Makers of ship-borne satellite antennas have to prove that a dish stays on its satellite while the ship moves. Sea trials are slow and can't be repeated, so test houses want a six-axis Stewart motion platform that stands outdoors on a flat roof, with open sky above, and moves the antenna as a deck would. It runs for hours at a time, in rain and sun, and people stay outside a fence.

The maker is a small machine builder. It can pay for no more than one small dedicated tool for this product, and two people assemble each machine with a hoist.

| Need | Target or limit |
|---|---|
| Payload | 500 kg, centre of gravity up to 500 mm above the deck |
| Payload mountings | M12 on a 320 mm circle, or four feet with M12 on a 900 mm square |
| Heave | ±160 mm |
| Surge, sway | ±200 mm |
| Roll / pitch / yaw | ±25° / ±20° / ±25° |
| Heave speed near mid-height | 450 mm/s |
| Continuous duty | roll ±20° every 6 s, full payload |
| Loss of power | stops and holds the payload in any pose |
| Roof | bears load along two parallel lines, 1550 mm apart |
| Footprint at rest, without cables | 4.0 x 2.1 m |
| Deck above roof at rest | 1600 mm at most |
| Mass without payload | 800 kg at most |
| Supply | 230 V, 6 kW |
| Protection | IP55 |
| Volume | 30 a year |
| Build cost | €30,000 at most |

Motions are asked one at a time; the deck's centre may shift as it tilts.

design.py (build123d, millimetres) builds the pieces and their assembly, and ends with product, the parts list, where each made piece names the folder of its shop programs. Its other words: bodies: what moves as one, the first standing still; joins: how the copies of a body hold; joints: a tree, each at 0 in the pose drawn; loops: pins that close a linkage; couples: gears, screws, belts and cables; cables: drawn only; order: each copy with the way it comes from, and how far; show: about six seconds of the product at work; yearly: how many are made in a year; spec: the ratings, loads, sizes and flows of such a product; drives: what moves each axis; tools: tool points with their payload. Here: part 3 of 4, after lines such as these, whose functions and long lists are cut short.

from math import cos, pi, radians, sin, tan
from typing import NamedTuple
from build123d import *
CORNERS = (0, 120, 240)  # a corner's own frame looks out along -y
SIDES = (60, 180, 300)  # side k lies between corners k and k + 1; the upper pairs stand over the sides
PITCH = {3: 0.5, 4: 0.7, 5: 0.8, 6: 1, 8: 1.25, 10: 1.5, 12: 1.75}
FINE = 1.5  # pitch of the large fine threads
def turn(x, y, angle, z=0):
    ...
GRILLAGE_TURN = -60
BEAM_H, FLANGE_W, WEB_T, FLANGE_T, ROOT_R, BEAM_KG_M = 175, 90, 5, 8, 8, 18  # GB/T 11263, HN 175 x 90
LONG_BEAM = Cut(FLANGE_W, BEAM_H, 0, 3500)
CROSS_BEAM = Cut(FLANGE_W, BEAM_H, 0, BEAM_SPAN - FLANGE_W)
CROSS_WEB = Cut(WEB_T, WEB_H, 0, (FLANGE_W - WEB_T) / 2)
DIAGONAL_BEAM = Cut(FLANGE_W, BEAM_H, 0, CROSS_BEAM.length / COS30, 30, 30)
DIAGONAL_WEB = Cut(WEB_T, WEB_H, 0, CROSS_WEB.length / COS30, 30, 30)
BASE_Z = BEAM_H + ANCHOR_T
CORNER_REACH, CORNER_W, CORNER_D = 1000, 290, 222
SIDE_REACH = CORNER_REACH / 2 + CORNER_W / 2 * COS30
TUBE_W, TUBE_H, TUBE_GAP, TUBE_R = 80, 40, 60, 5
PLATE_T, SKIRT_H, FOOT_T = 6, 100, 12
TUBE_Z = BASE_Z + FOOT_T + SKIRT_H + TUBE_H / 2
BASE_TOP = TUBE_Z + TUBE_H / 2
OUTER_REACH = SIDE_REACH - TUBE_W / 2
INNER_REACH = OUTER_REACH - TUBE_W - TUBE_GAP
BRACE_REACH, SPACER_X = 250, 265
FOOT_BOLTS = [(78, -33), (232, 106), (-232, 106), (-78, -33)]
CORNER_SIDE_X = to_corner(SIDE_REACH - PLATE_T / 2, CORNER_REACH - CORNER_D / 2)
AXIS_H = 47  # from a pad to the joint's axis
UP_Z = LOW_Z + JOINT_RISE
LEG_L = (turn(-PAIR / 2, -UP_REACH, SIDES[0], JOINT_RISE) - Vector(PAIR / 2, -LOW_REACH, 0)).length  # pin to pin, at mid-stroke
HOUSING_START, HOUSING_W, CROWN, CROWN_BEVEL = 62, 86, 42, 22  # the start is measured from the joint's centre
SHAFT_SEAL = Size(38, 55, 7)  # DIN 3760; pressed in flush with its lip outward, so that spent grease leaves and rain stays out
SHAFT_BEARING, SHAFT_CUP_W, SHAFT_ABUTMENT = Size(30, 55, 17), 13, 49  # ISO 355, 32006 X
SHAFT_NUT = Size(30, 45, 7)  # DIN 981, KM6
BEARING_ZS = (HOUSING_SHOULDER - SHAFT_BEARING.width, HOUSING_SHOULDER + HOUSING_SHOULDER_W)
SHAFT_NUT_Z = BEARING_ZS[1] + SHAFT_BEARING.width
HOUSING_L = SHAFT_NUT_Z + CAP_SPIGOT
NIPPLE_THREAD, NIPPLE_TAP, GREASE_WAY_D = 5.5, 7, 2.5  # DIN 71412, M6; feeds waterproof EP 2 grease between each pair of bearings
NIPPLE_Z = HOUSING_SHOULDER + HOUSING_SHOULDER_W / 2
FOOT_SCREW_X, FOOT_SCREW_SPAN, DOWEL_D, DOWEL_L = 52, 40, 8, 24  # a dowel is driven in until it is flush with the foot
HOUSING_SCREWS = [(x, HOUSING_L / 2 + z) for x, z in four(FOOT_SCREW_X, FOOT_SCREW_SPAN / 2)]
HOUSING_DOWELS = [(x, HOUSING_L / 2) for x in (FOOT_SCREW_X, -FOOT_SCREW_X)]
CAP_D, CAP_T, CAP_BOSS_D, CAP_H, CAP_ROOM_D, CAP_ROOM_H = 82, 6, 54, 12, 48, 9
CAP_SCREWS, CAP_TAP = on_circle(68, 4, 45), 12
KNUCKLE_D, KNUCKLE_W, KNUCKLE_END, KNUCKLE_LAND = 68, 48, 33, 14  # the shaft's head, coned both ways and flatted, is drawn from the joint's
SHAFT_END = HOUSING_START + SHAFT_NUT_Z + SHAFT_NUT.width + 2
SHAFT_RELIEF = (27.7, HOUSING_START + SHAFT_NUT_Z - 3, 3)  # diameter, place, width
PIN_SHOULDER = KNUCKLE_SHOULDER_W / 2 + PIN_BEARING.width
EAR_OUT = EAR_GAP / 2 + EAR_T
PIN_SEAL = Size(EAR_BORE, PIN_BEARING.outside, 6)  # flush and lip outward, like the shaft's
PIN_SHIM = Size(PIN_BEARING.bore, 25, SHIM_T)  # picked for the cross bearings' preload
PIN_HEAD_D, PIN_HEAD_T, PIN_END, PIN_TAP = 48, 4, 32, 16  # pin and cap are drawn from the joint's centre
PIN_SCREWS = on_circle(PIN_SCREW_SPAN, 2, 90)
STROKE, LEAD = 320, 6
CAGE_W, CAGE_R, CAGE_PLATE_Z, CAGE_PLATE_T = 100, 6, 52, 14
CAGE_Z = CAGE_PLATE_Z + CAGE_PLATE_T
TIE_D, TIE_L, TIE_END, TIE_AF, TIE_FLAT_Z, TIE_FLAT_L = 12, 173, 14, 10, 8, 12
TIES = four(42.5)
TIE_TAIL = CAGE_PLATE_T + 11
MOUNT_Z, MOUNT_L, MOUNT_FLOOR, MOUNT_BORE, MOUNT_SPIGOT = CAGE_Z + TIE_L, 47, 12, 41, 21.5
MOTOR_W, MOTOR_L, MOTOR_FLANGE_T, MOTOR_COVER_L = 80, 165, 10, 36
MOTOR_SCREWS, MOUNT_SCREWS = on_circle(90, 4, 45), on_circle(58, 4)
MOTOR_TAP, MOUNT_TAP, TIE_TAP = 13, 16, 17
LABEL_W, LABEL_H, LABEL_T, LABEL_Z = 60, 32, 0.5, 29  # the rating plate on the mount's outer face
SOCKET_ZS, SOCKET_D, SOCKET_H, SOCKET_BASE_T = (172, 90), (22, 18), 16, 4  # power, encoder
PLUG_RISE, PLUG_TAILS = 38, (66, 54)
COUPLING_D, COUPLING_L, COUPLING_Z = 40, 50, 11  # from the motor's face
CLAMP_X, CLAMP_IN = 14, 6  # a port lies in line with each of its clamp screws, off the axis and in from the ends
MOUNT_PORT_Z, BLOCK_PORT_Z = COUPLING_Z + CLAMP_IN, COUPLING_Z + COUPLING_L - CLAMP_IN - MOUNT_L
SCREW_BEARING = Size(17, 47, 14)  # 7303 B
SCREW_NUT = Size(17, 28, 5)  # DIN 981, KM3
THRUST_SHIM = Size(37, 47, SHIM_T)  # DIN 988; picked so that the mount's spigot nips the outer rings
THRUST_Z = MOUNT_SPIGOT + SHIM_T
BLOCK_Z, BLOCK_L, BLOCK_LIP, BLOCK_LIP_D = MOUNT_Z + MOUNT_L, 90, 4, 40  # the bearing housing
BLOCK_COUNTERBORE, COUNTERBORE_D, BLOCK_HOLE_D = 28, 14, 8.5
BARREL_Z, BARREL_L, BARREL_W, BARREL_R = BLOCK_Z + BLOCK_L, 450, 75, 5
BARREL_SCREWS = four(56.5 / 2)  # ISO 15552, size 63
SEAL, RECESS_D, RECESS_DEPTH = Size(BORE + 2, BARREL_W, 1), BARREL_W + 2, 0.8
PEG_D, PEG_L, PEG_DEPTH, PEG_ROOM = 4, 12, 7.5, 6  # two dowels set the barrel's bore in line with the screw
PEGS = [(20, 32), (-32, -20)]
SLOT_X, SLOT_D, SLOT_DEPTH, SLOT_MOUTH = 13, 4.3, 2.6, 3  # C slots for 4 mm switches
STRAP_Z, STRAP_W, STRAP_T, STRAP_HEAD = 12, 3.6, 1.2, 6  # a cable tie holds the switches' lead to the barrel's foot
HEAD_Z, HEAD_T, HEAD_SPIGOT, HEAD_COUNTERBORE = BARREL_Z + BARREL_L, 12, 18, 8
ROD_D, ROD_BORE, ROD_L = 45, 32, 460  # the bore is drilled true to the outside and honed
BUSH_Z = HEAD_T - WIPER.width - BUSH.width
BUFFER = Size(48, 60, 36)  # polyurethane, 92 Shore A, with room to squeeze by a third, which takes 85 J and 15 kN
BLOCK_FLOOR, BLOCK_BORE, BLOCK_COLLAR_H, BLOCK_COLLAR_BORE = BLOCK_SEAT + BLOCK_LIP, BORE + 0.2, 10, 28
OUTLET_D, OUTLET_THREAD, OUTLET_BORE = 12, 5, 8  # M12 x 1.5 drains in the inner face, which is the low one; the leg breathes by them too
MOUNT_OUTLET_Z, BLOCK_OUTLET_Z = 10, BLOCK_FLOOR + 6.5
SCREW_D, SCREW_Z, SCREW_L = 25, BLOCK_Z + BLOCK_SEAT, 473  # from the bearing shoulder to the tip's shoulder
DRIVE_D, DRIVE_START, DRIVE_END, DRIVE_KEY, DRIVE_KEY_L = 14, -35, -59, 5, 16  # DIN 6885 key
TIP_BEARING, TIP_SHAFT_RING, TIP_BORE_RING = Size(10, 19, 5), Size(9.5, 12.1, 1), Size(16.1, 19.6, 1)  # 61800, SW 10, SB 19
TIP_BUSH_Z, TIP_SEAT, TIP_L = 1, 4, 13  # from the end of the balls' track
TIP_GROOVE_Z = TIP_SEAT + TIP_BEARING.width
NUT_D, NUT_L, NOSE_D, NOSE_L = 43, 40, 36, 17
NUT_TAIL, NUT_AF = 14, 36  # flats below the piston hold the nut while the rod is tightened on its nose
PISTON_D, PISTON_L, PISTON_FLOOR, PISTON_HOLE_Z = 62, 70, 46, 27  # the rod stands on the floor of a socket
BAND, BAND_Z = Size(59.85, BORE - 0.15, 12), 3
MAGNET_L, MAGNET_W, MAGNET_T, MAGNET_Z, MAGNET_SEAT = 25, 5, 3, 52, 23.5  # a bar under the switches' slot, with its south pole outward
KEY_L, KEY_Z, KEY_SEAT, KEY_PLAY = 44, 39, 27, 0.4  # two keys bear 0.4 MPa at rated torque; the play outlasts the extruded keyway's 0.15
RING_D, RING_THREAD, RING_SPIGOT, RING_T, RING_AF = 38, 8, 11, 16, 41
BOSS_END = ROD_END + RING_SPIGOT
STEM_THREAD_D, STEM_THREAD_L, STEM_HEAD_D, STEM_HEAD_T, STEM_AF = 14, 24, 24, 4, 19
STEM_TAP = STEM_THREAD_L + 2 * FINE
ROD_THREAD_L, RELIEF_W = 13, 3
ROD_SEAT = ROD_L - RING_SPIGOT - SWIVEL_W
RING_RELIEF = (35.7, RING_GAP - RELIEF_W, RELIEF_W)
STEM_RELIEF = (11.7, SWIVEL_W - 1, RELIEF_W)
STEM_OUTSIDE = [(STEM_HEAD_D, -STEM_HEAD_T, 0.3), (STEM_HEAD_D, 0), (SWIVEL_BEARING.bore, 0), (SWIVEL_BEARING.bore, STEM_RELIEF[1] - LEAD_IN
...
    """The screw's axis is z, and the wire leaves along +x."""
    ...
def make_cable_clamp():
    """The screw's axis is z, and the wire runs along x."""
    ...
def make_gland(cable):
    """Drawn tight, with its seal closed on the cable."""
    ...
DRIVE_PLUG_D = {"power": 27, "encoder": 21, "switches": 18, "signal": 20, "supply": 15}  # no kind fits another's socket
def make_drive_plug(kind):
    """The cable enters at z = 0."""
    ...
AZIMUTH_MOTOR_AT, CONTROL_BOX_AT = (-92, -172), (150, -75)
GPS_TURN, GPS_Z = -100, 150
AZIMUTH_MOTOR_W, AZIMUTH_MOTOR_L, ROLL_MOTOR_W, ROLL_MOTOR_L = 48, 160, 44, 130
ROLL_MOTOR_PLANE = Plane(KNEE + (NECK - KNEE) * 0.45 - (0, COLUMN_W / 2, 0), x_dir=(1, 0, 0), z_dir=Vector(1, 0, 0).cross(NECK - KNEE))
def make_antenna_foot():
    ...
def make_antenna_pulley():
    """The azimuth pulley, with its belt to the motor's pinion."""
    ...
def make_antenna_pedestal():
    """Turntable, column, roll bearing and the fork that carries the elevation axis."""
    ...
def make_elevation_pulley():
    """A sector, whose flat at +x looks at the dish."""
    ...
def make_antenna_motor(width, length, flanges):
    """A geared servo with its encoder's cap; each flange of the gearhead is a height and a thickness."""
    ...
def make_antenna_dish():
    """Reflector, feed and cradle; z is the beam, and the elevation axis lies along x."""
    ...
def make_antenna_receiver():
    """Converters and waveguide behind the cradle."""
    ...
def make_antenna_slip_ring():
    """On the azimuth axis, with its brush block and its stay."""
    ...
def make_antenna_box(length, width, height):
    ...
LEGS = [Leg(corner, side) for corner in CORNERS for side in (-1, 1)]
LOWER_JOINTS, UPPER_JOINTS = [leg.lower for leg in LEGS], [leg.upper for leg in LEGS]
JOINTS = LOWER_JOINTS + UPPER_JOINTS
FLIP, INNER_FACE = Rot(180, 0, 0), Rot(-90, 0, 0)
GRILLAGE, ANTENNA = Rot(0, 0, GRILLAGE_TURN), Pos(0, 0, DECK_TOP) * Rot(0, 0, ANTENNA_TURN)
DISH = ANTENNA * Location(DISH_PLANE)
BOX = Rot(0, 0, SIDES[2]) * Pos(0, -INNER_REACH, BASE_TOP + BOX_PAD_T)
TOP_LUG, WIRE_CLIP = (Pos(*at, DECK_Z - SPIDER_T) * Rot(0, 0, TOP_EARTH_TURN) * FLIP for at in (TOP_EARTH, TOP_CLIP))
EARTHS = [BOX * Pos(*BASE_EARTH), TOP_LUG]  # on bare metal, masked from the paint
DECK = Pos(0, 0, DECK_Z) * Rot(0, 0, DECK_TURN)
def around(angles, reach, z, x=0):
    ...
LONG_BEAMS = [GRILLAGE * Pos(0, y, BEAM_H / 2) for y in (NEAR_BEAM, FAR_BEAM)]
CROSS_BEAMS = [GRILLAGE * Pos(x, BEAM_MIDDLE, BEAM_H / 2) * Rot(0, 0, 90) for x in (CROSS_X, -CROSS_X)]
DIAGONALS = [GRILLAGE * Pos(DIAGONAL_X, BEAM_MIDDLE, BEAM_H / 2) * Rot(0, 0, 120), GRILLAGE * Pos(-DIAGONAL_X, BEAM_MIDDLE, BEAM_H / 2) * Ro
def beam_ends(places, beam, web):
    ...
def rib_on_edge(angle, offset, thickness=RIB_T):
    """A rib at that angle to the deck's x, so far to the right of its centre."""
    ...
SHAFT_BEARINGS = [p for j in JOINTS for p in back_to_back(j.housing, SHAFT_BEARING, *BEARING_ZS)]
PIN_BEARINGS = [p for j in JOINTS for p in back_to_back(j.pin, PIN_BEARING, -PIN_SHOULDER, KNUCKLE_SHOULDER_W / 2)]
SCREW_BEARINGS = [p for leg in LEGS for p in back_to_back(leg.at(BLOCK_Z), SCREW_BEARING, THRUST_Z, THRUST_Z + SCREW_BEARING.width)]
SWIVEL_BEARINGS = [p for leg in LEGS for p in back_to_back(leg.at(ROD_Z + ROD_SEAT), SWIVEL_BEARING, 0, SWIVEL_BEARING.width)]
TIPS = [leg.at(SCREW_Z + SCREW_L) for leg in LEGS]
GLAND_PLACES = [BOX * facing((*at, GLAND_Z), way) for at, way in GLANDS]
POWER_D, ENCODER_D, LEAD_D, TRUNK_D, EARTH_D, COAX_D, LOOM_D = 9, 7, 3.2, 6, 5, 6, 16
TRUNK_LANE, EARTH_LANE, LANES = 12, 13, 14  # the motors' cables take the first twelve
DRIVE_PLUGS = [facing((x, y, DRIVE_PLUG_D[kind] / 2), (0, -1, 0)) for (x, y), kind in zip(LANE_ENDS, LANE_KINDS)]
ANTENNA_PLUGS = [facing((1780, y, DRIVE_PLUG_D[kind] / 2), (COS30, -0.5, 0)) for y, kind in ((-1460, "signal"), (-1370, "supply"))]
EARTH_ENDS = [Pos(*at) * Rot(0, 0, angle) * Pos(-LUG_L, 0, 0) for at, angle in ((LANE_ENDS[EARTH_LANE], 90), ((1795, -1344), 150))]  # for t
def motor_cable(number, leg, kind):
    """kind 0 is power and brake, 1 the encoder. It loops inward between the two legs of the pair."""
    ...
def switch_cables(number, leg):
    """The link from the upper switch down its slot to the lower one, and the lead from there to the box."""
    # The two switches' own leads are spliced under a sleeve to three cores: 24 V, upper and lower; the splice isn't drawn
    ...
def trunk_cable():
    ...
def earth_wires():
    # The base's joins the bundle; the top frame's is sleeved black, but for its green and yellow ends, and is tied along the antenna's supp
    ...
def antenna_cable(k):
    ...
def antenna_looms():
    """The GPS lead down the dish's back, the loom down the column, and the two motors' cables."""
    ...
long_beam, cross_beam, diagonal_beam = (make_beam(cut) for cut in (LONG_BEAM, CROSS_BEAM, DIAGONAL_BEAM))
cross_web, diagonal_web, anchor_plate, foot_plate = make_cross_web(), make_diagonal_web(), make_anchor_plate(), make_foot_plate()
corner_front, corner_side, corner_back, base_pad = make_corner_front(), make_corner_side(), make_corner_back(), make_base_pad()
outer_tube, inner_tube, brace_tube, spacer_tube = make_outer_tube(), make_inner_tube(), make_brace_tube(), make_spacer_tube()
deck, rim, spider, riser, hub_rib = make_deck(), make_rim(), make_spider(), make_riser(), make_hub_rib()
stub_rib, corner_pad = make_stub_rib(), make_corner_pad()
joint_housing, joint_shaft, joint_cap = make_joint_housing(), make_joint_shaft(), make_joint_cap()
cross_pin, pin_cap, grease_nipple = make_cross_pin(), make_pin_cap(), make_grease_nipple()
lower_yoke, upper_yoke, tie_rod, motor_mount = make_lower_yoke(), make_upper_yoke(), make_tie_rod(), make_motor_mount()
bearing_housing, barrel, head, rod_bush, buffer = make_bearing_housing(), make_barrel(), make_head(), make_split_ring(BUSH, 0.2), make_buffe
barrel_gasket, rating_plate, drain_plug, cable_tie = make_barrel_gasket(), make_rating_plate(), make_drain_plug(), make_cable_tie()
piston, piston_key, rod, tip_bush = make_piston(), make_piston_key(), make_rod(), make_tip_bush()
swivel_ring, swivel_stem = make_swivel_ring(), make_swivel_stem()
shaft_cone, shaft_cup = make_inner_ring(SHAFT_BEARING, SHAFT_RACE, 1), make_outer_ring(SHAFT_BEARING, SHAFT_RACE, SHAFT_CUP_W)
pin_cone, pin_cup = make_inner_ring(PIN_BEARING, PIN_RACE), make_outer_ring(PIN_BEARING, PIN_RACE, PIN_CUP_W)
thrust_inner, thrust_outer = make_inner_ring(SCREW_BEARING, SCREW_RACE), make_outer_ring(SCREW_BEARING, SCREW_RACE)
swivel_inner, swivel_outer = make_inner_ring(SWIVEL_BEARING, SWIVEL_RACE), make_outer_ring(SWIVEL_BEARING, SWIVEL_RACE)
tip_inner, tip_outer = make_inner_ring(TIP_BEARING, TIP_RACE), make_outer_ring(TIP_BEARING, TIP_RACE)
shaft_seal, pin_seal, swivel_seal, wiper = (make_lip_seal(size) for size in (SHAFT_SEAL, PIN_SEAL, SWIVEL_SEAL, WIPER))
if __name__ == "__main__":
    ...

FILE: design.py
    shaft_nut, screw_nut, pin_shim, thrust_shim = make_lock_nut(SHAFT_NUT), make_lock_nut(SCREW_NUT), make_shim(PIN_SHIM), make_shim(THRUST_SHIM)
    guide_band, tip_shaft_ring, tip_bore_ring = make_split_ring(BAND, 2), make_split_ring(TIP_SHAFT_RING, 1), make_split_ring(TIP_BORE_RING, 4)
    servo_motor, motor_shaft, coupling, drive_key = make_servo_motor(), make_motor_shaft(), make_coupling(), make_drive_key()
    power_plug, encoder_plug = (make_plug(diameter, tail) for diameter, tail in zip(SOCKET_D, PLUG_TAILS))
    ball_screw, ball_nut, limit_switch, breather = make_ball_screw(), make_ball_nut(), make_limit_switch(), make_breather()
    gland, earth_lug, tie_nut = make_gland(LEAD_D), make_earth_lug(), make_tie_nut()
    dowel, top_dowel = (make_dowel(DOWEL_D, length, 0.6) for length in (DOWEL_L, DOWEL_L + RISER_T))
    barrel_dowel, magnet = make_dowel(PEG_D, PEG_L, 0.4), make_magnet()
    drive_plug = {kind: make_drive_plug(kind) for kind in DRIVE_PLUG_D}
    m3x8, m4x10, m4x12, m6x8, m6x20, m6x25, m8x20, m8x25, m8x35, m8x80, m10x25, m12x30 = (
        make_cap_screw(*size) for size in ((3, 8), (4, 10), (4, 12), (6, 8), (6, 20), (6, 25), (8, 20), (8, 25), (8, 35), (8, 80), (10, 25), (12, 30)))
    sunk_m4x12, sunk_m5x16, sunk_m8x20 = (make_countersunk_screw(*size) for size in ((4, 12), (5, 16), (8, 20)))
    set_m6x8, set_m8x6 = make_set_screw(6, 8), make_set_screw(8, 6)
    skirt_z = BASE_Z + FOOT_T + SKIRT_H / 2

    assembly = Compound(children=[
        *[p * long_beam for p in LONG_BEAMS],  # Long beam
        *[p * cross_beam for p in CROSS_BEAMS],  # Cross beam
        *[p * cross_web for p in beam_ends(CROSS_BEAMS, CROSS_BEAM, CROSS_WEB)],  # Cross web
        *[p * diagonal_beam for p in DIAGONALS],  # Diagonal beam
        *[p * diagonal_web for p in beam_ends(DIAGONALS, DIAGONAL_BEAM, DIAGONAL_WEB)],  # Diagonal web
        *[p * anchor_plate for p in around(CORNERS, CORNER_REACH, BEAM_H)],  # Anchor plate
        *[p * foot_plate for p in around(CORNERS, CORNER_REACH, BASE_Z)],  # Foot plate
        *[p * Pos(*at) * m10x25 for p in around(CORNERS, CORNER_REACH, BASE_Z + FOOT_T) for at in FOOT_BOLTS],  # Anchor screw
        *[p * corner_front for p in around(CORNERS, CORNER_REACH - PLATE_T / 2, skirt_z + TUBE_H / 2)],  # Corner front
        *[p * corner_back for p in around(CORNERS, CORNER_REACH - CORNER_D + PLATE_T / 2, skirt_z)],  # Corner back
        *[p * Rot(0, over, 0) * Pos(CORNER_SIDE_X, 0, 0) * corner_side for p in around(SIDES, SIDE_REACH - PLATE_T / 2, skirt_z) for over in (180, 0)],  # Corner side
        *[p * outer_tube for p in around(SIDES, OUTER_REACH, TUBE_Z)],  # Outer tube
        *[p * inner_tube for p in around(SIDES, INNER_REACH, TUBE_Z)],  # Inner tube
        *[p * Pos(x, 0, 0) * Rot(0, 0, 90) * spacer_tube for p in around(SIDES, (OUTER_REACH + INNER_REACH) / 2, TUBE_Z) for x in (-SPACER_X, SPACER_X)],  # Spacer tube
        *[p * brace_tube for p in around(CORNERS, BRACE_REACH, TUBE_Z)],  # Brace tube
        *[p * base_pad for p in around(CORNERS, CORNER_REACH, BASE_TOP)],  # Base pad
        BOX * Pos(0, 0, -BOX_PAD_T) * make_box_pad(),  # Box pad-1
        DECK * deck,  # Deck-1
        *[DECK * Rot(0, 0, 90 * k) * rim for k in range(4)],  # Rim
        *[rib_on_edge(0, -y) * hub_rib for y in HUB_RIB_YS],  # Hub rib
        rib_on_edge(90, ARM_RIB_X) * make_arm_rib(),  # Arm rib-1
        rib_on_edge(90, PAD_RIB_X) * make_pad_rib(),  # Pad rib-1
        *[rib_on_edge(side * 90, side * STUB_X, STUB_T) * stub_rib for side in (1, -1)],  # Stub rib
        *[DECK * Rot(0, 0, 90 * k) * Pos(0, 0, -CORNER_PAD_T) * corner_pad for k in range(4)],  # Corner pad
        Pos(0, 0, DECK_Z - SPIDER_T) * spider,  # Spider-1
        *[p * riser for p in around(SIDES, RISER_REACH, UP_Z + AXIS_H)],  # Riser
        *[p * earth_lug for p in EARTHS + EARTH_ENDS],  # Earth lug
        *[p * Pos(0, 0, LUG_T) * m6x8 for p in EARTHS],  # Earth screw
        WIRE_CLIP * make_cable_clamp(),  # Cable clamp-1
        WIRE_CLIP * Pos(0, 0, LUG_T) * m6x8,  # Clamp screw-1
        *[j.housing * joint_housing for j in JOINTS],  # Joint housing
        *[j.on_foot(*at) * m8x25 for j in LOWER_JOINTS for at in HOUSING_SCREWS],  # Housing screw
        *[j.on_foot(*at) * m8x35 for j in UPPER_JOINTS for at in HOUSING_SCREWS],  # Top housing screw
        *[j.on_foot(*at) * FLIP * dowel for j in LOWER_JOINTS for at in HOUSING_DOWELS],  # Dowel
        *[j.on_foot(*at) * FLIP * top_dowel for j in UPPER_JOINTS for at in HOUSING_DOWELS],  # Top dowel
        *[j.housing * Pos(0, 0, SHAFT_SEAL.width) * FLIP * shaft_seal for j in JOINTS],  # Shaft seal
        *[p * shaft_cone for p in SHAFT_BEARINGS],  # Shaft bearing cone
        *[p * shaft_cup for p in SHAFT_BEARINGS],  # Shaft bearing cup
        *[j.shaft * joint_shaft for j in JOINTS],  # Joint shaft
        *[j.housing * Pos(0, 0, SHAFT_NUT_Z) * shaft_nut for j in JOINTS],  # Shaft lock nut
        *[j.housing * Pos(0, 0, HOUSING_L) * joint_cap for j in JOINTS],  # Joint cap
        *[j.housing * Pos(x, y, HOUSING_L + CAP_T) * sunk_m5x16 for j in JOINTS for x, y in CAP_SCREWS],  # Cap screw
        *[j.housing * Pos(0, CROWN, NIPPLE_Z) * INNER_FACE * grease_nipple for j in JOINTS],  # Housing nipple
        *[j.shaft * Pos(0, 0, -KNUCKLE_END) * FLIP * grease_nipple for j in JOINTS],  # Shaft nipple
        *[p * pin_cone for p in PIN_BEARINGS],  # Pin bearing cone
        *[p * pin_cup for p in PIN_BEARINGS],  # Pin bearing cup
        *[j.pin * Rot(over, 0, 0) * Pos(0, 0, KNUCKLE_W / 2 - PIN_SEAL.width) * pin_seal for j in JOINTS for over in (180, 0)],  # Pin seal
        *[j.pin * cross_pin for j in JOINTS],  # Cross pin
        *[j.pin * Pos(x, y, -EAR_OUT - PIN_HEAD_T) * FLIP * sunk_m4x12 for j in JOINTS for x, y in PIN_SCREWS],  # Pin head screw
        *[j.pin * Pos(0, 0, PIN_SHOULDER) * pin_shim for j in JOINTS],  # Pin shim
        *[j.pin * pin_cap for j in JOINTS],  # Pin cap
        *[j.pin * Pos(0, 0, EAR_OUT + PIN_HEAD_T) * sunk_m8x20 for j in JOINTS],  # Pin screw
        *[leg.lower.yoke * lower_yoke for leg in LEGS],  # Lower yoke
        *[leg.at(CAGE_Z, *at) * tie_rod for leg in LEGS for at in TIES],  # Tie rod
        *[leg.at(CAGE_PLATE_Z, *at) * FLIP * tie_nut for leg in LEGS for at in TIES],  # Tie nut
        *[leg.at(MOUNT_Z) * servo_motor for leg in LEGS],  # Servo motor
        *[leg.at(MOUNT_Z) * motor_shaft for leg in LEGS],  # Motor shaft
        *[leg.at(MOUNT_Z - MOTOR_FLANGE_T, *at) * FLIP * m6x20 for leg in LEGS for at in MOTOR_SCREWS],  # Motor screw
        *[leg.socket(SOCKET_ZS[0]) * power_plug for leg in LEGS],  # Power plug
        *[leg.socket(SOCKET_ZS[1]) * encoder_plug for leg in LEGS],  # Encoder plug
        *[leg.at(MOUNT_Z) * motor_mount for leg in LEGS],  # Motor mount
        *[leg.at(MOUNT_Z + LABEL_Z, y=-CAGE_W / 2) * Rot(90, 0, 0) * rating_plate for leg in LEGS],  # Rating plate
        *[leg.at(BLOCK_Z - MOUNT_FLOOR, *at) * FLIP * m6x25 for leg in LEGS for at in MOUNT_SCREWS],  # Mount screw
        *[leg.at(MOUNT_Z + COUPLING_Z) * coupling for leg in LEGS],  # Coupling
        *[leg.at(SCREW_Z + DRIVE_KEY_Z, DRIVE_KEY_REACH) * drive_key for leg in LEGS],  # Drive key
        *[leg.at(BLOCK_Z) * bearing_housing for leg in LEGS],  # Bearing housing
        *[p * thrust_inner for p in SCREW_BEARINGS],  # Thrust bearing inner
        *[p * thrust_outer for p in SCREW_BEARINGS],  # Thrust bearing outer
        *[leg.at(BLOCK_Z + MOUNT_SPIGOT) * thrust_shim for leg in LEGS],  # Thrust shim
        *[leg.at(BLOCK_Z + THRUST_Z) * FLIP * screw_nut for leg in LEGS],  # Screw lock nut
        *[leg.at(SCREW_Z) * ball_screw for leg in LEGS],  # Ball screw
        *[leg.at(PISTON_Z) * ball_nut for leg in LEGS],  # Ball nut
        *[p * tip_bush for p in TIPS],  # Tip bush
        *[p * Pos(0, 0, TIP_SEAT) * tip_inner for p in TIPS],  # Tip bearing inner
        *[p * Pos(0, 0, TIP_SEAT) * tip_outer for p in TIPS],  # Tip bearing outer
        *[p * Pos(0, 0, TIP_GROOVE_Z) * tip_shaft_ring for p in TIPS],  # Tip shaft ring
        *[p * Pos(0, 0, TIP_GROOVE_Z) * tip_bore_ring for p in TIPS],  # Tip bore ring
        *[leg.at(BARREL_Z) * barrel for leg in LEGS],  # Barrel
        *[leg.at(z) * barrel_gasket for leg in LEGS for z in (BARREL_Z, HEAD_Z - SEAL.width)],  # Barrel gasket
        *[leg.at(BARREL_Z - PEG_DEPTH, *at) * barrel_dowel for leg in LEGS for at in PEGS],  # Barrel dowel
        *[leg.at(BLOCK_Z + BLOCK_COUNTERBORE, *at) * FLIP * m8x80 for leg in LEGS for at in BARREL_SCREWS],  # Barrel screw
        *[leg.at(z, CLAMP_X, y) * INNER_FACE * set_m8x6 for leg in LEGS for z, y in ((MOUNT_Z + MOUNT_PORT_Z, CAGE_W / 2), (BLOCK_Z + BLOCK_PORT_Z, BARREL_W / 2))],  # Port plug
        *[leg.at(BARREL_Z + GREASE_PORT_Z, y=BARREL_W / 2) * INNER_FACE * breather for leg in LEGS],  # Breather
        *[leg.at(z, y=y) * INNER_FACE * drain_plug for leg in LEGS for z, y in ((MOUNT_Z + MOUNT_OUTLET_Z, CAGE_W / 2), (BLOCK_Z + BLOCK_OUTLET_Z, BARREL_W / 2))],  # Drain plug
        *[leg.at(BARREL_Z + STRAP_Z) * cable_tie for leg in LEGS],  # Cable tie
        *[leg.at(z, SLOT_X, BARREL_W / 2 - SLOT_DEPTH) * limit_switch for leg in LEGS for z in SWITCH_ZS],  # Limit switch
        *[leg.at(z) * buffer for leg in LEGS for z in (BLOCK_Z + BLOCK_FLOOR, HEAD_Z - HEAD_SPIGOT - BUFFER.width)],  # Buffer
        *[leg.at(HEAD_Z) * head for leg in LEGS],  # Head
        *[leg.at(HEAD_Z + HEAD_T - HEAD_COUNTERBORE, *at) * m8x20 for leg in LEGS for at in BARREL_SCREWS],  # Head screw
        *[leg.at(HEAD_Z + BUSH_Z) * rod_bush for leg in LEGS],  # Rod bush
        *[leg.at(HEAD_Z + HEAD_T) * FLIP * wiper for leg in LEGS],  # Wiper
        *[leg.at(PISTON_Z) * piston for leg in LEGS],  # Piston
        *[leg.at(PISTON_Z + BAND_Z) * guide_band for leg in LEGS],  # Guide band
        *[leg.at(MAGNET_MIDDLE, SLOT_X, MAGNET_SEAT) * magnet for leg in LEGS],  # Magnet
        *[leg.at(PISTON_Z + KEY_Z, side * KEY_SEAT) * Rot(0, side * 90, 0) * piston_key for leg in LEGS for side in (1, -1)],  # Piston key
        *[leg.at(PISTON_Z + PISTON_HOLE_Z, y=-NUT_D / 2 - 8) * Rot(90, 0, 0) * set_m6x8 for leg in LEGS],  # Piston set screw
        *[leg.at(ROD_Z) * rod for leg in LEGS],  # Rod
        *[p * swivel_inner for p in SWIVEL_BEARINGS],  # Swivel bearing inner
        *[p * swivel_outer for p in SWIVEL_BEARINGS],  # Swivel bearing outer
        *[leg.at(ROD_Z + ROD_SEAT) * swivel_stem for leg in LEGS],  # Swivel stem
        *[leg.at(ROD_Z + ROD_L) * swivel_ring for leg in LEGS],  # Swivel ring
        *[leg.at(ROD_Z + ROD_L + RING_T) * FLIP * swivel_seal for leg in LEGS],  # Swivel seal
        *[leg.upper.yoke * upper_yoke for leg in LEGS],  # Upper yoke
        BOX * make_junction_box(),  # Junction box-1
        *[BOX * Pos(x, y, BOX_FLOOR) * m4x10 for x, y in BOX_SCREWS],  # Box screw
        BOX * Pos(0, 0, BOARD_Z) * make_switch_board(),  # Switch board-1
        *[BOX * Pos(x, y, BOARD_Z + BOARD_T) * m3x8 for x, y in BOARD_SCREWS],  # Board screw
        *[p * gland for p in GLAND_PLACES[:-1]],  # Lead gland
        GLAND_PLACES[-1] * make_gland(TRUNK_D),  # Outlet gland-1
        BOX * Pos(0, 0, BOX_H - REBATE_H) * make_box_gasket(),  # Box gasket-1
        BOX * Pos(0, 0, BOX_H) * make_box_lid(),  # Box lid-1
        *[BOX * Pos(x, y, BOX_H + LID_T) * m4x12 for x, y in LID_SCREWS],  # Lid screw
        *[p * drive_plug["power"] for p in DRIVE_PLUGS[0:TRUNK_LANE:2]],  # Cabinet plug
        *[p * drive_plug["encoder"] for p in DRIVE_PLUGS[1:TRUNK_LANE:2]],  # Cabinet encoder plug
        DRIVE_PLUGS[TRUNK_LANE] * drive_plug["switches"],  # Cabinet signal plug-1
        ANTENNA_PLUGS[0] * drive_plug["signal"],  # Antenna signal plug-1
        ANTENNA_PLUGS[1] * drive_plug["supply"],  # Antenna supply plug-1
        ANTENNA * make_antenna_foot(),  # Antenna foot-1
        ANTENNA * Pos(0, 0, ANTENNA_FOOT_T) * make_antenna_pulley(),  # Antenna pulley-1
        ANTENNA * make_antenna_pedestal(),  # Antenna pedestal-1
        DISH * make_antenna_dish(),  # Antenna dish-1
        DISH * make_antenna_receiver(),  # Antenna receiver-1
        ANTENNA * Pos(*AZIMUTH_MOTOR_AT, TABLE_TOP) * make_antenna_motor(AZIMUTH_MOTOR_W, AZIMUTH_MOTOR_L, [(0, 8), (38, 27)]),  # Antenna azimuth motor-1
        ANTENNA * Location(ROLL_MOTOR_PLANE) * make_antenna_motor(ROLL_MOTOR_W, ROLL_MOTOR_L, [(0, 8), (40, 10)]),  # Antenna roll motor-1
        DISH * Pos(-CRADLE_W / 2 - FORK_T, 0, 0) * Rot(0, -90, 0) * make_elevation_pulley(),  # Antenna elevation pulley-1
        DISH * Rot(0, 0, GPS_TURN) * facing((DISH_D / 2, 0, GPS_Z), (1, 0, 0)) * make_antenna_box(44, 44, 14),  # Antenna GPS receiver-1
        ANTENNA * Pos(*CONTROL_BOX_AT, TABLE_TOP) * make_antenna_box(60, 70, 62),  # Antenna control box-1
        ANTENNA * Pos(0, 0, TABLE_TOP) * make_antenna_slip_ring(),  # Antenna slip ring-1
        *[ANTENNA * Pos(x, y, ANTENNA_FOOT_T) * m12x30 for x, y in ANTENNA_BOLTS],  # Payload screw
    ])


# ======== The product

def of(name, number, each=1):
    """The copies of a piece that belong to that leg, joint, corner or side, counted from 1."""
    return [f"{name}-{(number - 1) * each + k + 1}" for k in range(each)]


def every(name, count):
    return of(name, 1, count)


def gather(number, pieces):
    return [copy for name, each in pieces.items() for copy in of(name, number, each)]


def put(copies, way, travel):
    return {"put": [copies] if isinstance(copies, str) else copies, "from": Vector(way), "travel": travel}


def thread(male, diameter, pitch, start, end, x=0, y=0):
    return {"male": male, "d": diameter, "pitch": pitch, "from": [x, y, start], "to": [x, y, end]}


def made(name, material, finish, **more):
    return {name: {"folder": name.lower().replace(" ", "_"), "material": material, "finish": finish, **more}}


def bought(names, what, finish=None, material=None, **more):
    look = {"finish": finish, "material": material} if finish else {}
    return {name: {"bought": what, **look, **more} for name in names.split(", ")}


def strokes(x=0, y=0, z=0, roll=0, pitch=0, yaw=0):
    """What the controller commands of each leg for a pose of the deck."""
    pose = Pos(x, y, UP_Z + z) * Rot(roll, pitch, yaw) * Pos(0, 0, -UP_Z)
    return {f"leg {n}": round(((pose * Pos(leg.upper.centre)).position - leg.lower.centre).length - LEG_L, 1) for n, leg in enumerate(LEGS, 1)}


def sea_trial(*poses):
    """Each move takes as long as its longest stroke needs, with a smooth start and stop, within the legs' speed."""
    moves = [strokes(), *[strokes(**pose) for pose in poses]]
    return [{"move": move, "seconds": round(1.5 * max(abs(move[leg] - before[leg]) for leg in move) / LEG_SPEED + 0.05, 1)} for before, move in zip(moves, moves[1:])]


RATED_TORQUE, PEAK_TORQUE, TOP_RPM, SCREW_EFFICIENCY = 3.18, 9.55, 4500, 0.9  # N m at the motor
RATED_FORCE, PEAK_FORCE = (round(torque * SCREW_EFFICIENCY * 2000 * pi / LEAD) for torque in (RATED_TORQUE, PEAK_TORQUE))
LEG_SPEED = TOP_RPM / 60 * LEAD
MILD, STRONG, ALU = "mild steel S235", "structural steel S355", "aluminium 6061-T6"
ALLOY = "alloy steel 42CrMo4"  # the bar is bought quenched and tempered
SILVER, SOOT, BLACK, CLEAR = "#b4b6ba paint", "#38363a paint", "#1e1e22 paint", "anodised aluminium"
MOTOR = (f"AC servo motor, 80 flange, 220 V 1 kW, {RATED_TORQUE} N m at 3000 rpm, {TOP_RPM} rpm at most, IP65, with thermal protector, "
         "24 V permanent-magnet brake of 9 N m that closes in 20 ms, and multi-turn absolute encoder")
# At top speed d x n is 112,500, and the screw, held at both ends, turns at under a third of its whirling speed
BALL_SCREW = (f"ground high-speed ball screw {SCREW_D} x {LEAD} C5, rated for d x n 160,000, ends machined to drawing, "
              f"with preloaded end-deflector nut, nose M36x1.5, flats {NUT_AF}")
TEST_PIECE = "marine satellite antenna 0.9 m, the customer's"
ANTENNA_PARTS = {"Antenna foot": ("white paint", 3000), "Antenna pulley": ("black paint", 2500), "Antenna pedestal": ("white paint", 12600),
                 "Antenna dish": ("#e4e5e8 paint", 8000), "Antenna receiver": ("dark grey paint", 4500), "Antenna azimuth motor": ("black paint", 1800),
                 "Antenna roll motor": ("black paint", 1000), "Antenna control box": ("light grey paint", 500), "Antenna GPS receiver": ("black plastic", 60),
                 "Antenna elevation pulley": ("black paint", 400), "Antenna slip ring": ("black paint", 400)}

pieces = {}
for piece_name, beam_cut in (("Long beam", LONG_BEAM), ("Cross beam", CROSS_BEAM), ("Diagonal beam", DIAGONAL_BEAM)):
    pieces |= bought(piece_name, f"rolled H beam GB/T 11263 HN {BEAM_H} x {FLANGE_W} x {WEB_T} x {FLANGE_T}, cut length {beam_cut.length:.0f}, mitres {beam_cut.start} deg",
                     SOOT, MILD, grams=round(BEAM_KG_M * beam_cut.length))
for piece_name in ("Cross web", "Diagonal web", "Anchor plate"):
    pieces |= made(piece_name, MILD, SOOT)
for piece_name in ("Foot plate", "Corner front", "Corner back", "Corner side", "Outer tube", "Inner tube", "Spacer tube", "Brace tube", "Base pad",
                   "Box pad", "Riser"):
    pieces |= made(piece_name, MILD, SILVER)
for piece_name in ("Deck", "Rim", "Hub rib", "Arm rib", "Pad rib", "Stub rib", "Corner pad"):
    pieces |= made(piece_name, STRONG, SILVER)
pieces |= {
    **made("Spider", "structural steel S690QL", SILVER),  # preheated for its welds
    **made("Joint housing", "steel C45", SILVER),
    **made("Joint shaft", ALLOY, "zinc steel", threads=[thread(True, SHAFT_NUT.bore, FINE, SHAFT_RELIEF[1] + SHAFT_RELIEF[2], SHAFT_END)]),
    **made("Joint cap", ALU, SILVER),
    **made("Cross pin", ALLOY, "zinc steel"),
    **made("Pin cap", ALLOY, "zinc steel"),
    **made("Lower yoke", ALU, CLEAR),
    **made("Upper yoke", ALU, CLEAR, threads=[thread(False, STEM_THREAD_D, FINE, -BOSS_END, STEM_TAP - BOSS_END)]),
    **made("Tie rod", "stainless steel 303", "stainless steel", threads=[thread(True, 8, PITCH[8], -TIE_TAIL, 0), thread(True, 8, PITCH[8], TIE_L, TIE_L + TIE_END)]),
    **made("Motor mount", ALU, BLACK, threads=[thread(False, 8, PITCH[8], 0, TIE_TAP, *at) for at in TIES]),
    **made("Bearing housing", ALU, BLACK),

    **made("Barrel", "aluminium 6063-T6", CLEAR),
    **made("Head", ALU, BLACK),
    **made("Rating plate", "aluminium 5052-H32", CLEAR),
    **made("Barrel gasket", "rubber NBR", "black rubber"),
    **made("Buffer", "TPU", "#c98a2b plastic"),
    **made("Piston", ALU, "aluminium"),
    **made("Piston key", "acetal (POM)", "white plastic"),
    **made("Rod", "steel C45", "chrome", threads=[thread(False, NOSE_D, FINE, 0, ROD_THREAD_L), thread(False, RING_D, FINE, ROD_L - RING_THREAD, ROD_L)]),
    **made("Tip bush", "acetal (POM)", "white plastic"),
    **made("Swivel ring", "stainless steel 303", "stainless steel", threads=[thread(True, RING_D, FINE, -RING_THREAD, RING_RELIEF[1])]),
    **made("Swivel stem", ALLOY, "blackened steel", threads=[thread(True, STEM_THREAD_D, FINE, STEM_RELIEF[1] + STEM_RELIEF[2], STEM_OUTSIDE[-1][1])]),
    **made("Junction box", ALU, BLACK),
    **made("Box lid", "acrylic", "clear"),
    **made("Box gasket", "foam", "black rubber"),
    **made("Switch board", "FR4", "#1d6b3a plastic"),
    **bought("Servo motor", MOTOR, "#1c1c1e paint", "aluminium", grams=2600, threads=[
        {"male": True, "d": d, "pitch": 1, "from": [0, -MOTOR_W / 2 - SOCKET_BASE_T, z - MOUNT_Z], "to": [0, -MOTOR_W / 2 - SOCKET_H, z - MOUNT_Z]} for z, d in zip(SOCKET_ZS, SOCKET_D)]),
    **bought("Motor shaft", MOTOR, "steel", "steel", grams=900),
    **bought("Power plug", "angled servo plug, keyed, 6 poles, 630 V 20 A, IP67", "black plastic", "zinc", grams=110, threads=[thread(False, SOCKET_D[0], 1, SOCKET_BASE_T, SOCKET_H)]),
    **bought("Encoder plug", "angled signal plug, keyed, 9 poles, shielded, IP67", "black plastic", "zinc", grams=70, threads=[thread(False, SOCKET_D[1], 1, SOCKET_BASE_T, SOCKET_H)]),
    # Each leg's two cabinet plugs have their keys set to its number, so that legs can't be swapped
    **bought("Cabinet plug", "round power plug M23, 6 poles, 630 V 20 A, six key positions, IP67", "black plastic", "zinc", grams=110),
    **bought("Cabinet encoder plug", "round signal plug M17, 9 poles, shielded, six key positions, IP67", "black plastic", "zinc", grams=60),
    **bought("Cabinet signal plug", "round signal plug M16, keyed, 14 poles, IP67", "black plastic", "zinc", grams=45),
    **bought("Antenna signal plug", "coaxial plug, type N, IP67", "black plastic", "brass", grams=50),
    **bought("Antenna supply plug", "round plug M12, T-coded, 4 poles, IP67", "black plastic", "zinc", grams=30),
    **bought("Coupling", "disc coupling 40 x 50, clamp hubs 19 and 14 with keyways, 12 N m", "aluminium", "aluminium", grams=150),
    **bought("Drive key", "parallel key DIN 6885 A 5 x 5 x 16", "steel", "steel", grams=3),
    **bought("Ball screw", BALL_SCREW, "steel", "steel", grams=1750, threads=[thread(True, SCREW_NUT.bore, 1, DRIVE_START, -2 * SCREW_BEARING.width + 1)]),
    **bought("Ball nut", BALL_SCREW, "steel", "steel", grams=460, threads=[thread(True, NOSE_D, FINE, NUT_L + 2, NUT_L + NOSE_L)]),
    **bought("Shaft bearing cone, Shaft bearing cup", "tapered roller bearing 32006 X, 30 x 55 x 17", "steel", "steel", grams=85),
    **bought("Pin bearing cone, Pin bearing cup", "tapered roller bearing 32004 X, 20 x 42 x 15", "steel", "steel", grams=49),
    **bought("Thrust bearing inner, Thrust bearing outer", "angular contact ball bearing 7303 B-2RS, 17 x 47 x 14, with contact seals, greased for life, a matched pair",
             "steel", "steel", grams=55),
    **bought("Swivel bearing inner, Swivel bearing outer", "angular contact ball bearing 7202 BE-2RZP, 15 x 35 x 11, sealed and greased for life, a matched pair",
             "steel", "steel", grams=23),
    **bought("Tip bearing inner, Tip bearing outer", "ball bearing 61800-2RS, 10 x 19 x 5, sealed and greased for life", "steel", "steel", grams=2.7),
    **bought("Tip shaft ring", "snap ring for shafts SW 10", "blackened steel", "spring steel", grams=0.3, flexible=True),
    **bought("Tip bore ring", "snap ring for bores SB 19", "blackened steel", "spring steel", grams=0.7, flexible=True),
    **bought("Rod bush", "self-lubricating wrapped bush ISO 3547, 45 x 50 x 20, PTFE-lined on a bronze back", "bronze", "phosphor bronze", grams=58),
    **bought("Thrust shim", "shim washer DIN 988 37 x 47 x 0.5", "steel", "steel", grams=2.5),
    **bought("Pin shim", "precision shim washer 20 x 25 x 0.5", "steel", "steel", grams=0.7),
    **bought("Shaft lock nut", "self-locking bearing nut KM6, M30x1.5", "steel", "steel", grams=43, threads=[thread(False, SHAFT_NUT.bore, FINE, 0, SHAFT_NUT.width)]),
    **bought("Screw lock nut", "self-locking bearing nut KM3, M17x1", "steel", "steel", grams=13, threads=[thread(False, SCREW_NUT.bore, 1, 0, SCREW_NUT.width)]),
    **bought("Shaft seal", "radial shaft seal DIN 3760 A 38 x 55 x 7 NBR, stainless spring", "black rubber", "rubber NBR", grams=14),
    **bought("Pin seal", "radial shaft seal DIN 3760 A 28 x 42 x 6 NBR, stainless spring", "black rubber", "rubber NBR", grams=8),
    **bought("Swivel seal", "radial shaft seal DIN 3760 AS 22 x 32 x 7 NBR", "black rubber", "rubber NBR", grams=5),
    **bought("Wiper", "metal-cased rod wiper 45 x 55 x 7", "black rubber", "rubber NBR", grams=12),
    **bought("Housing nipple, Shaft nipple", "grease nipple DIN 71412 A M6", "stainless steel", "stainless steel", grams=3, threads=[thread(True, 6, PITCH[6], -NIPPLE_THREAD, 0)]),
    **bought("Guide band", "split PTFE-bronze guide band 12 x 1.5", "brown plastic", "PTFE", grams=10, flexible=True),
    **bought("Magnet", "block magnet NdFeB N42 25 x 5 x 3, magnetised through its thickness, nickel-plated", "chrome", "steel", grams=2.8),
    **bought("Limit switch", "Hall-effect cylinder switch for a 4 mm C slot, unipolar, 6 mT, with clamp screw, two-wire, normally closed, IP67, 24 V 0.08 A",
             "black plastic", "PA6", grams=3),
    **bought("Breather", "hooded breather M8 with sintered filter, IP55", "stainless steel", "stainless steel", grams=4, threads=[thread(True, 8, PITCH[8], -5.5, 0)]),
    **bought("Drain plug", "labyrinth drain and breather plug M12x1.5, with its seal, IP55", "black plastic", "PA6", grams=2,
             threads=[thread(True, OUTLET_D, FINE, -OUTLET_THREAD, 0)]),
    **bought("Cable tie", "cable tie 370 x 3.6, weatherproof", "light grey plastic", "PA6", grams=1.5, flexible=True),
    **bought("Cable clamp", "rubber-lined P-clip for 5 mm cable, M6", "stainless steel", "stainless steel", grams=4),
    **bought("Earth lug", "crimp ring lug DIN 46234 M6, 6 mm2, tinned", "zinc steel", "copper", grams=3),
    **bought("Lead gland, Outlet gland", "GLAND M12", "black plastic", "PA6"),
    # Screws, plugs, tie rods and fine threads go in with medium threadlocker, the earth screws and the acrylic lid's dry; it isn't drawn
    **bought("Anchor screw", "ISO4762 M10x25", "blackened steel", "steel"),
    **bought("Housing screw", "ISO4762 M8x25", "zinc steel", "steel"),
    **bought("Top housing screw", "ISO4762 M8x35", "zinc steel", "steel"),
    **bought("Barrel screw", "ISO4762 M8x80"),
    **bought("Head screw", "ISO4762 M8x20"),
    **bought("Motor screw", "ISO4762 M6x20"),
    **bought("Mount screw", "ISO4762 M6x25"),
    **bought("Earth screw, Clamp screw", "ISO4762 M6x8", "stainless steel", "stainless steel"),
    **bought("Box screw", "ISO4762 M4x10"),
    **bought("Lid screw", "ISO4762 M4x12"),
    **bought("Board screw", "ISO4762 M3x8"),
    **bought("Payload screw", "ISO4762 M12x30"),
    **bought("Cap screw", "ISO10642 M5x16", "zinc steel", "steel"),
    **bought("Pin head screw", "ISO10642 M4x12", "zinc steel", "steel"),
    **bought("Pin screw", "ISO10642 M8x20", "zinc steel", "steel"),
    **bought("Piston set screw", "ISO4026 M6x8"),
    **bought("Port plug", "ISO4026 M8x6"),
    **bought("Tie nut", "ISO7040 M8"),
    **bought("Dowel", "ISO2338 8x24"),
    **bought("Top dowel", "ISO2338 8x32"),
    **bought("Barrel dowel", "ISO2338 4x12"),
}
# The antenna's own three axes keep it on its satellite as the deck moves; here it rides as one fixed load
for piece_name, (paint, grams) in ANTENNA_PARTS.items():
    pieces |= bought(piece_name, TEST_PIECE, paint, "aluminium", grams=grams, prop=True)

# What of a universal joint belongs to the frame, to its shaft and to the yoke
ON_FRAME = {"Joint housing": 1, "Shaft seal": 1, "Shaft bearing cup": 2, "Joint cap": 1, "Cap screw": 4, "Housing nipple": 1}
ON_SHAFT = {"Joint shaft": 1, "Shaft bearing cone": 2, "Shaft lock nut": 1, "Pin bearing cup": 2, "Pin seal": 2, "Shaft nipple": 1}
ON_YOKE = {"Cross pin": 1, "Pin head screw": 2, "Pin shim": 1, "Pin cap": 1, "Pin screw": 1, "Pin bearing cone": 2}
CYLINDER = {"Lower yoke": 1, "Tie rod": 4, "Tie nut": 4, "Servo motor": 1, "Motor screw": 4, "Power plug": 1, "Encoder plug": 1, "Motor mount": 1, "Mount screw": 4,
            "Bearing housing": 1, "Thrust bearing outer": 2, "Thrust shim": 1, "Barrel": 1, "Breather": 1, "Barrel screw": 4, "Port plug": 2, "Limit switch": 2, "Buffer": 2,
            "Head": 1, "Head screw": 4, "Rod bush": 1, "Wiper": 1, "Barrel gasket": 2, "Barrel dowel": 2, "Drain plug": 2, "Rating plate": 1, "Cable tie": 1}
SPINDLE = {"Motor shaft": 1, "Coupling": 1, "Drive key": 1, "Ball screw": 1, "Thrust bearing inner": 2, "Screw lock nut": 1, "Tip bearing inner": 1, "Tip shaft ring": 1}
STEADY = {"Tip bush": 1, "Tip bearing outer": 1, "Tip bore ring": 1}
RAM = {"Rod": 1, "Ball nut": 1, "Piston": 1, "Guide band": 1, "Magnet": 1, "Piston key": 2, "Piston set screw": 1, "Swivel bearing outer": 2, "Swivel ring": 1, "Swivel seal": 1}
SWIVEL = {"Upper yoke": 1, "Swivel stem": 1, "Swivel bearing inner": 2}
TOP_FRAME = {"Deck": 1, "Rim": 4, "Spider": 1, "Riser": 3, "Hub rib": 2, "Arm rib": 1, "Pad rib": 1, "Stub rib": 2, "Corner pad": 4}
TOP_FIXINGS = {"Top housing screw": 4, "Top dowel": 2}
ABOVE, BELOW = (0, 0, 1), (0, 0, -1)

bodies = {"base": ["Outer tube-1"], "top": gather(1, TOP_FRAME | dict.fromkeys(ANTENNA_PARTS, 1) | {"Payload screw": 4}) + ["Earth lug-2", "Earth screw-2", "Cable clamp-1", "Clamp screw-1"]}
joints, loops, couples, drives, joins, cables, groups = [], [], [], [], [], [], []


def hinge(name, on, moves, at, axis, limits=None):
    joints.append({"name": name, "type": "hinge", "on": on, "moves": moves, "at": at, "axis": axis, **({"range": limits} if limits else {})})


def weld(piece, *others):
    # MAG fillet welds, stitched on the deck's sheet, and butt welds at the rim and flanges; their beads aren't drawn
    joins.extend([piece, other, "weld"] for other in others)


def universal_joint(n, joint):
    """Builds joint n on the bench, and gives the steps that pin it into its yoke."""
    cups, cones = of("Shaft bearing cup", n, 2), of("Shaft bearing cone", n, 2)
    pin_cups, pin_cones, pin_seals = (of(name, n, 2) for name in ("Pin bearing cup", "Pin bearing cone", "Pin seal"))
    shaft, out, pin = f"Joint shaft-{n}", joint.axis, joint.pin_way
    # All four cups are pressed to their shoulders; the cones are a push fit, so that they can be set
    joins.extend([[copy, f"Joint housing-{n}", "press"] for copy in (f"Shaft seal-{n}", *cups)])
    joins.extend([[copy, shaft, "press"] for copy in pin_cups + pin_seals])
    groups.append({"group": f"joint {n}", "steps": [
        {"put": [f"Joint housing-{n}"]}, put([cups[0], cones[0]], -out, 30), put(f"Shaft seal-{n}", -out, 10), put([cups[1], cones[1]], out, 30),
        put(shaft, -out, 80), put(f"Shaft lock nut-{n}", out, 15), put(f"Joint cap-{n}", out, 15), put(of("Cap screw", n, 4), out, 20),
        put([pin_cups[0], pin_cones[0]], -pin, 25), put([pin_cups[1], pin_cones[1]], pin, 25), put(pin_seals[0], -pin, 10), put(pin_seals[1], pin, 10),
        put(f"Housing nipple-{n}", Plane(joint.housing).y_dir, 10), put(f"Shaft nipple-{n}", -out, 10)]})
    return [put(f"Cross pin-{n}", -pin, 75), put(of("Pin head screw", n, 2), -pin, 15), put(f"Pin shim-{n}", pin, 25), put(f"Pin cap-{n}", pin, 25),
            put(f"Pin screw-{n}", pin, 25)]


for n, leg in enumerate(LEGS, 1):
    up, lower, upper, m = leg.axis, leg.lower, leg.upper, n + len(LEGS)
    bodies["top"] += gather(m, ON_FRAME) + gather(n, TOP_FIXINGS)
    bodies |= {f"lower shaft {n}": gather(n, ON_SHAFT), f"cylinder {n}": gather(n, CYLINDER | ON_YOKE), f"screw {n}": gather(n, SPINDLE), f"rod {n}": gather(n, RAM),
               f"tip {n}": gather(n, STEADY), f"yoke {n}": gather(n, SWIVEL) + gather(m, ON_YOKE), f"upper shaft {n}": gather(m, ON_SHAFT)}
    # Shafts and pins need no stops: the buffers end their swing, inside the ranges that they are built to clear
    hinge(f"lower shaft {n}", "base", f"lower shaft {n}", lower.centre, lower.axis, [-35, 35])
    hinge(f"lower pin {n}", f"lower shaft {n}", f"cylinder {n}", lower.centre, lower.pin_axis, [-35, 35])
    joints.append({"name": f"leg {n}", "type": "slide", "on": f"cylinder {n}", "moves": f"rod {n}", "at": leg.at(HEAD_Z).position, "axis": up, "range": [-STROKE / 2, STROKE / 2]})
    hinge(f"screw {n}", f"cylinder {n}", f"screw {n}", leg.at(SCREW_Z).position, up)
    hinge(f"tip {n}", f"screw {n}", f"tip {n}", leg.at(SCREW_Z + SCREW_L + TIP_SEAT).position, up)
    hinge(f"swivel {n}", f"rod {n}", f"yoke {n}", leg.at(ROD_Z + ROD_SEAT).position, up)
    hinge(f"upper pin {n}", f"yoke {n}", f"upper shaft {n}", upper.centre, upper.pin_axis, [-50, 41])  # inward, the rod comes up to the housing
    if n == 1:
        hinge("upper shaft 1", "upper shaft 1", "top", upper.centre, upper.axis, [-54, 54])
    else:  # the other five legs close their loops in the two bearings of their upper shafts
        loops += [{"between": [f"upper shaft {n}", "top"], "at": upper.centre + upper.axis * (HOUSING_START + z + SHAFT_BEARING.width / 2), "axis": upper.axis} for z in BEARING_ZS]
    couples.append({"follows": f"screw {n}", "drive": f"leg {n}", "ratio": -360 / LEAD, "between": [f"Ball screw-{n}", f"Ball nut-{n}"], "unit": True})
    # With the highest payload a leg bears 1.3 kN level, 3.6 kN at full roll and 4.9 kN in the worst mix of strokes; the brake holds 10.5 kN.
    # The motor passes through such poses at half its peak, and hands a load that stands for 2 s to the brake
    drives.append({"joint": f"leg {n}", "by": [f"Servo motor-{n}", f"Motor shaft-{n}"], "rated": RATED_FORCE, "peak": PEAK_FORCE, "speed": LEG_SPEED, "brake": True})
    cables += [motor_cable(n, leg, 0), motor_cable(n, leg, 1), *switch_cables(n, leg)]

    buffers, switches, plugs, inners, outers = (of(name, n, 2) for name in ("Buffer", "Limit switch", "Port plug", "Thrust bearing inner", "Thrust bearing outer"))
    gaskets, pegs, swivel_inners, swivel_outers = (of(name, n, 2) for name in ("Barrel gasket", "Barrel dowel", "Swivel bearing inner", "Swivel bearing outer"))
    across, inward = leg.plane.x_dir, leg.plane.y_dir
    joins += [[f"Rod bush-{n}", f"Head-{n}", "press"], [f"Wiper-{n}", f"Head-{n}", "press"], [buffers[0], f"Bearing housing-{n}", "press"], [buffers[1], f"Head-{n}", "press"],
              [f"Coupling-{n}", f"Ball screw-{n}", "clamp"], [f"Coupling-{n}", f"Motor shaft-{n}", "clamp"], *[[switch, f"Barrel-{n}", "clamp"] for switch in switches]]
    # The screw comes with its journals ground to size, k5 for the thrust bearings and h6 at the tip; both are drawn nominal
    joins += [[copy, f"Ball screw-{n}", "press"] for copy in (*inners, f"Drive key-{n}")]
    joins += [[f"Magnet-{n}", f"Piston-{n}", "glue"], [f"Swivel seal-{n}", f"Swivel ring-{n}", "press"], *[[peg, f"Bearing housing-{n}", "press"] for peg in pegs],
              [f"Tip bearing outer-{n}", f"Tip bush-{n}", "press"], [f"Tip bore ring-{n}", f"Tip bush-{n}", "snap"], [f"Tip shaft ring-{n}", f"Ball screw-{n}", "snap"],
              [f"Rating plate-{n}", f"Motor mount-{n}", "glue"], [f"Cable tie-{n}", f"Barrel-{n}", "tie"]]
    pin_lower, pin_upper = universal_joint(n, lower), universal_joint(m, upper)
    groups += [
        # The band is split, and is sprung open over the piston into its groove
        {"group": f"piston {n}", "steps": [{"put": [f"Piston-{n}"]}, {"put": [f"Guide band-{n}"], "in_place": "wound"}, put(f"Magnet-{n}", inward, 10),
                                           *[put(key, across * side, 10) for key, side in zip(of("Piston key", n, 2), (1, -1))]]},
        {"group": f"head {n}", "steps": [{"put": [f"Head-{n}"]}, put(f"Rod bush-{n}", up, 40), put(f"Wiper-{n}", up, 10), put(gaskets[1], -up, 25), put(buffers[1], -up, 10)]},
        {"group": f"steady {n}", "steps": [{"put": [f"Tip bush-{n}"]}, put([f"Tip bearing inner-{n}", f"Tip bearing outer-{n}"], up, 12), put(f"Tip bore ring-{n}", up, 6)]},
        {"group": f"ring {n}", "steps": [{"put": [f"Swivel ring-{n}"]}, put(f"Swivel seal-{n}", up, 10)]},
        {"group": f"swivel {n}", "steps": [{"put": [f"Upper yoke-{n}"]}, put(f"@ring {n}", -up, 30), put([swivel_inners[1], swivel_outers[1]], -up, 10),
                                           put([swivel_inners[0], swivel_outers[0]], -up, 10), put(f"Swivel stem-{n}", -up, 50)]},
        # Motor, mount, housing and joint caps meet on a film of flange sealant, which isn't drawn
        {"group": f"leg {n}", "steps": [
            {"put": [f"Bearing housing-{n}"]}, put(buffers[0], up, 40), put(pegs, up, 10), put(gaskets[0], up, 10),
            put([inners[1], outers[1]], -up, 55), put([inners[0], outers[0]], -up, 40),
            put([f"Ball screw-{n}", f"Ball nut-{n}"], up, 110), put(f"Screw lock nut-{n}", -up, 35), {"put": [f"Drive key-{n}"], "path": [across * 5, -up * 25]},
            put(f"Thrust shim-{n}", -up, 35), put(f"Coupling-{n}", -up, 30), put(f"@piston {n}", up, 290), put(f"Piston set screw-{n}", -inward, 12),
            put(f"@steady {n}", up, 15), put(f"Tip shaft ring-{n}", up, 6),
            put(f"Rod-{n}", up, 245), put(f"Barrel-{n}", up, 720), put(of("Barrel screw", n, 4), -up, 115),
            put(f"@head {n}", up, 280), put(of("Head screw", n, 4), up, 30), put(f"Motor mount-{n}", -up, 65), put(of("Mount screw", n, 4), -up, 65),
            put([f"Servo motor-{n}", f"Motor shaft-{n}"], -up, 40), put(of("Motor screw", n, 4), -up, 170), put([*plugs, f"Breather-{n}", *of("Drain plug", n, 2)], inward, 15),
            *[{"put": [switch], "path": [up * (BARREL_Z + (BARREL_L - SWITCH_L) / 2 - z), inward * 12]} for switch, z in zip(switches, SWITCH_ZS)],
            {"put": [f"Cable tie-{n}"], "in_place": "tied"}, put(f"Rating plate-{n}", -inward, 10),
            put(of("Tie rod", n, 4), -up, 20), put(f"Lower yoke-{n}", -up, 30), put(of("Tie nut", n, 4), -up, 15),
            put([f"Power plug-{n}", f"Encoder plug-{n}"], -inward, 20), put(f"@swivel {n}", up, 45),
            put(f"@joint {n}", lower.axis, 70), *pin_lower, put(f"@joint {m}", up, 70), *pin_upper]}]

far_side = turn(0, 1, GRILLAGE_TURN)
grillage_steps = [{"put": ["Long beam-1"]}]
for k in (1, 2):
    for beam in ("Cross", "Diagonal"):
        far_web, near_web = of(f"{beam} web", k, 2)
        grillage_steps += [put(copy, far_side, 60) for copy in (near_web, f"{beam} beam-{k}", far_web)]
        weld(f"{beam} beam-{k}", *every("Long beam", 2), near_web, far_web)
        weld(near_web, "Long beam-1")
        weld(far_web, "Long beam-2")
grillage_steps += [put("Long beam-2", far_side, 100), put(every("Anchor plate", 3), ABOVE, 20)]
weld("Anchor plate-1", "Long beam-1", "Diagonal beam-1")
weld("Anchor plate-2", "Long beam-2", "Diagonal beam-1", "Diagonal beam-2")
weld("Anchor plate-3", "Long beam-1", "Diagonal beam-2")

base_steps = [{"put": ["Inner tube-1"]}, put("Inner tube-2", ABOVE, 50), put("Inner tube-3", ABOVE, 50)]
base_steps += [put(every(name, count), way, 50) for name, count, way in (
    ("Brace tube", 3, ABOVE), ("Spacer tube", 6, ABOVE), ("Outer tube", 3, ABOVE), ("Corner back", 3, BELOW), ("Corner side", 6, BELOW), ("Corner front", 3, BELOW),
    ("Foot plate", 3, BELOW), ("Base pad", 3, ABOVE), ("Box pad", 1, ABOVE))]
for k in (1, 2, 3):
    before = (k + 1) % 3 + 1  # the side that comes to corner k; side k leaves it
    sides = [f"Corner side-{2 * before}", f"Corner side-{2 * k - 1}"]
    outers, inners = ([f"{name}-{before}", f"{name}-{k}"] for name in ("Outer tube", "Inner tube"))
    weld(*inners)
    weld(f"Brace tube-{k}", *inners)
    for spacer in of("Spacer tube", k, 2):
        weld(spacer, outers[1], inners[1])
    weld(f"Corner back-{k}", *inners, *outers, *sides)
    weld(f"Corner front-{k}", *outers, *sides)
    for side, outer in zip(sides, outers):
        weld(side, outer)
    weld(f"Foot plate-{k}", f"Corner front-{k}", f"Corner back-{k}", *sides)
    weld(f"Base pad-{k}", f"Corner front-{k}", *outers, *inners)
    joins += [[dowel_name, f"Base pad-{k}", "press"] for dowel_name in of("Dowel", k, 4)]
weld("Box pad-1", "Inner tube-3")
weld("Deck-1", "Spider-1", *every("Rim", 4))
weld("Spider-1", *every("Riser", 3), "Rim-1", "Rim-4")
joins += [["Box gasket-1", "Junction box-1", "glue"], *[[dowel_name, "Spider-1", "press"] for dowel_name in every("Top dowel", 12)]]
for k in range(1, 5):
    weld(f"Rim-{k}", f"Rim-{k % 4 + 1}")
for rib_name, rims in (("Hub rib-1", (3, 4)), ("Hub rib-2", (1, 2)), ("Arm rib-1", (2, 3)), ("Pad rib-1", (1, 4))):
    weld(rib_name, "Deck-1", "Spider-1", *[f"Rim-{k}" for k in rims])
for rib_name in every("Hub rib", 2):
    weld(rib_name, "Arm rib-1", "Pad rib-1")
for k, rib_name in enumerate(("Pad rib-1", "Stub rib-1", "Stub rib-2", "Pad rib-1"), 1):
    weld(f"Corner pad-{k}", "Deck-1", f"Rim-{k}", rib_name)
for k in (1, 2):
    weld(f"Stub rib-{k}", "Deck-1", "Spider-1", f"Hub rib-{3 - k}", f"Rim-{k + 1}")
top_steps = [{"put": ["Deck-1"]}, put("Spider-1", BELOW, 40), put(every("Riser", 3), BELOW, 20), put(every("Hub rib", 2), BELOW, 45),
             put(["Arm rib-1", "Pad rib-1", *every("Stub rib", 2)], BELOW, 45), put(every("Corner pad", 4), BELOW, 45),
             *[put(copy, BELOW, 45) for copy in every("Rim", 4)],
             put(["Earth lug-2", "Cable clamp-1"], BELOW, 10), put(["Earth screw-2", "Clamp screw-1"], BELOW, 15)]

product = {
    "name": "Six-axis Stewart motion platform",
    "yearly": 30,
    "pieces": pieces,
    "bodies": bodies,
    "joins": joins,
    "joints": joints,
    "loops": loops,
    "couples": couples,
    "drives": drives,
    # The payload's centre of gravity lies over the deck's middle, and at most 500 above it
    "tools": [{"on": "Deck-1", "at": [0, 0, DECK_TOP], "payload_kg": 500}],
    # The cabinet stands outside the fence that keeps people from the moving deck, and is left out. It holds an isolator, a type B
    # residual current breaker, six servo drives with a breaker and a braking resistor each, the motion computer, a 24 V supply
    # and a two-channel emergency stop, which halts the legs, lets the brakes fall in and opens the drives' contactors.
    #   Drive n, with overload trip, 3 x 220 V, 6 A rated and 18 A peak -> orange cable n (4 x 1.5 mm2 with earth) -> power plug -> motor n
    #   24 V supply through drive n's brake relay, 0.75 A -> the pair (2 x 0.5 mm2) in orange cable n -> brake n
    #   5 V from drive n, 0.2 A, with battery and serial data -> green cable n -> encoder plug -> encoder n
    #   24 V supply, fused at 0.2 A on the switch board -> grey cable (14 cores) -> black lead n (3 cores) -> the upper and the lower
    #     limit switch of leg n -> a lamp each on the board, and back through the grey cable to drive n's forward and reverse limit
    #     inputs. An open switch halts all six legs and lets the brakes fall in. The trip is latched until it is reset by hand,
    #     and its own leg can then only be backed off.
    #   Each drive limits its leg's speed by its own absolute encoder, whatever the motion computer asks: 450 mm/s within 100 of
    #     mid-stroke, and from there what 1.7 m/s2 brings to rest at 160; a tenth more trips the same stop. From that limit, with the
    #     power lost and the highest payload, brakes and buffers stop any mix of strokes by 172.5, with a peak of about 19 kN in a rod.
    #   Earth bar -> a wire of 6 mm2 to the lug of each frame, and through each orange cable to its motor and cylinder
    #   The blue and the black cable carry the antenna's own signal and supply.
    # All run on over the roof to the cabinet or the antenna's rack; they are drawn ending in their plugs and lugs
    "cables": cables + [trunk_cable(), *earth_wires(), antenna_cable(0), antenna_cable(1), *antenna_looms()],
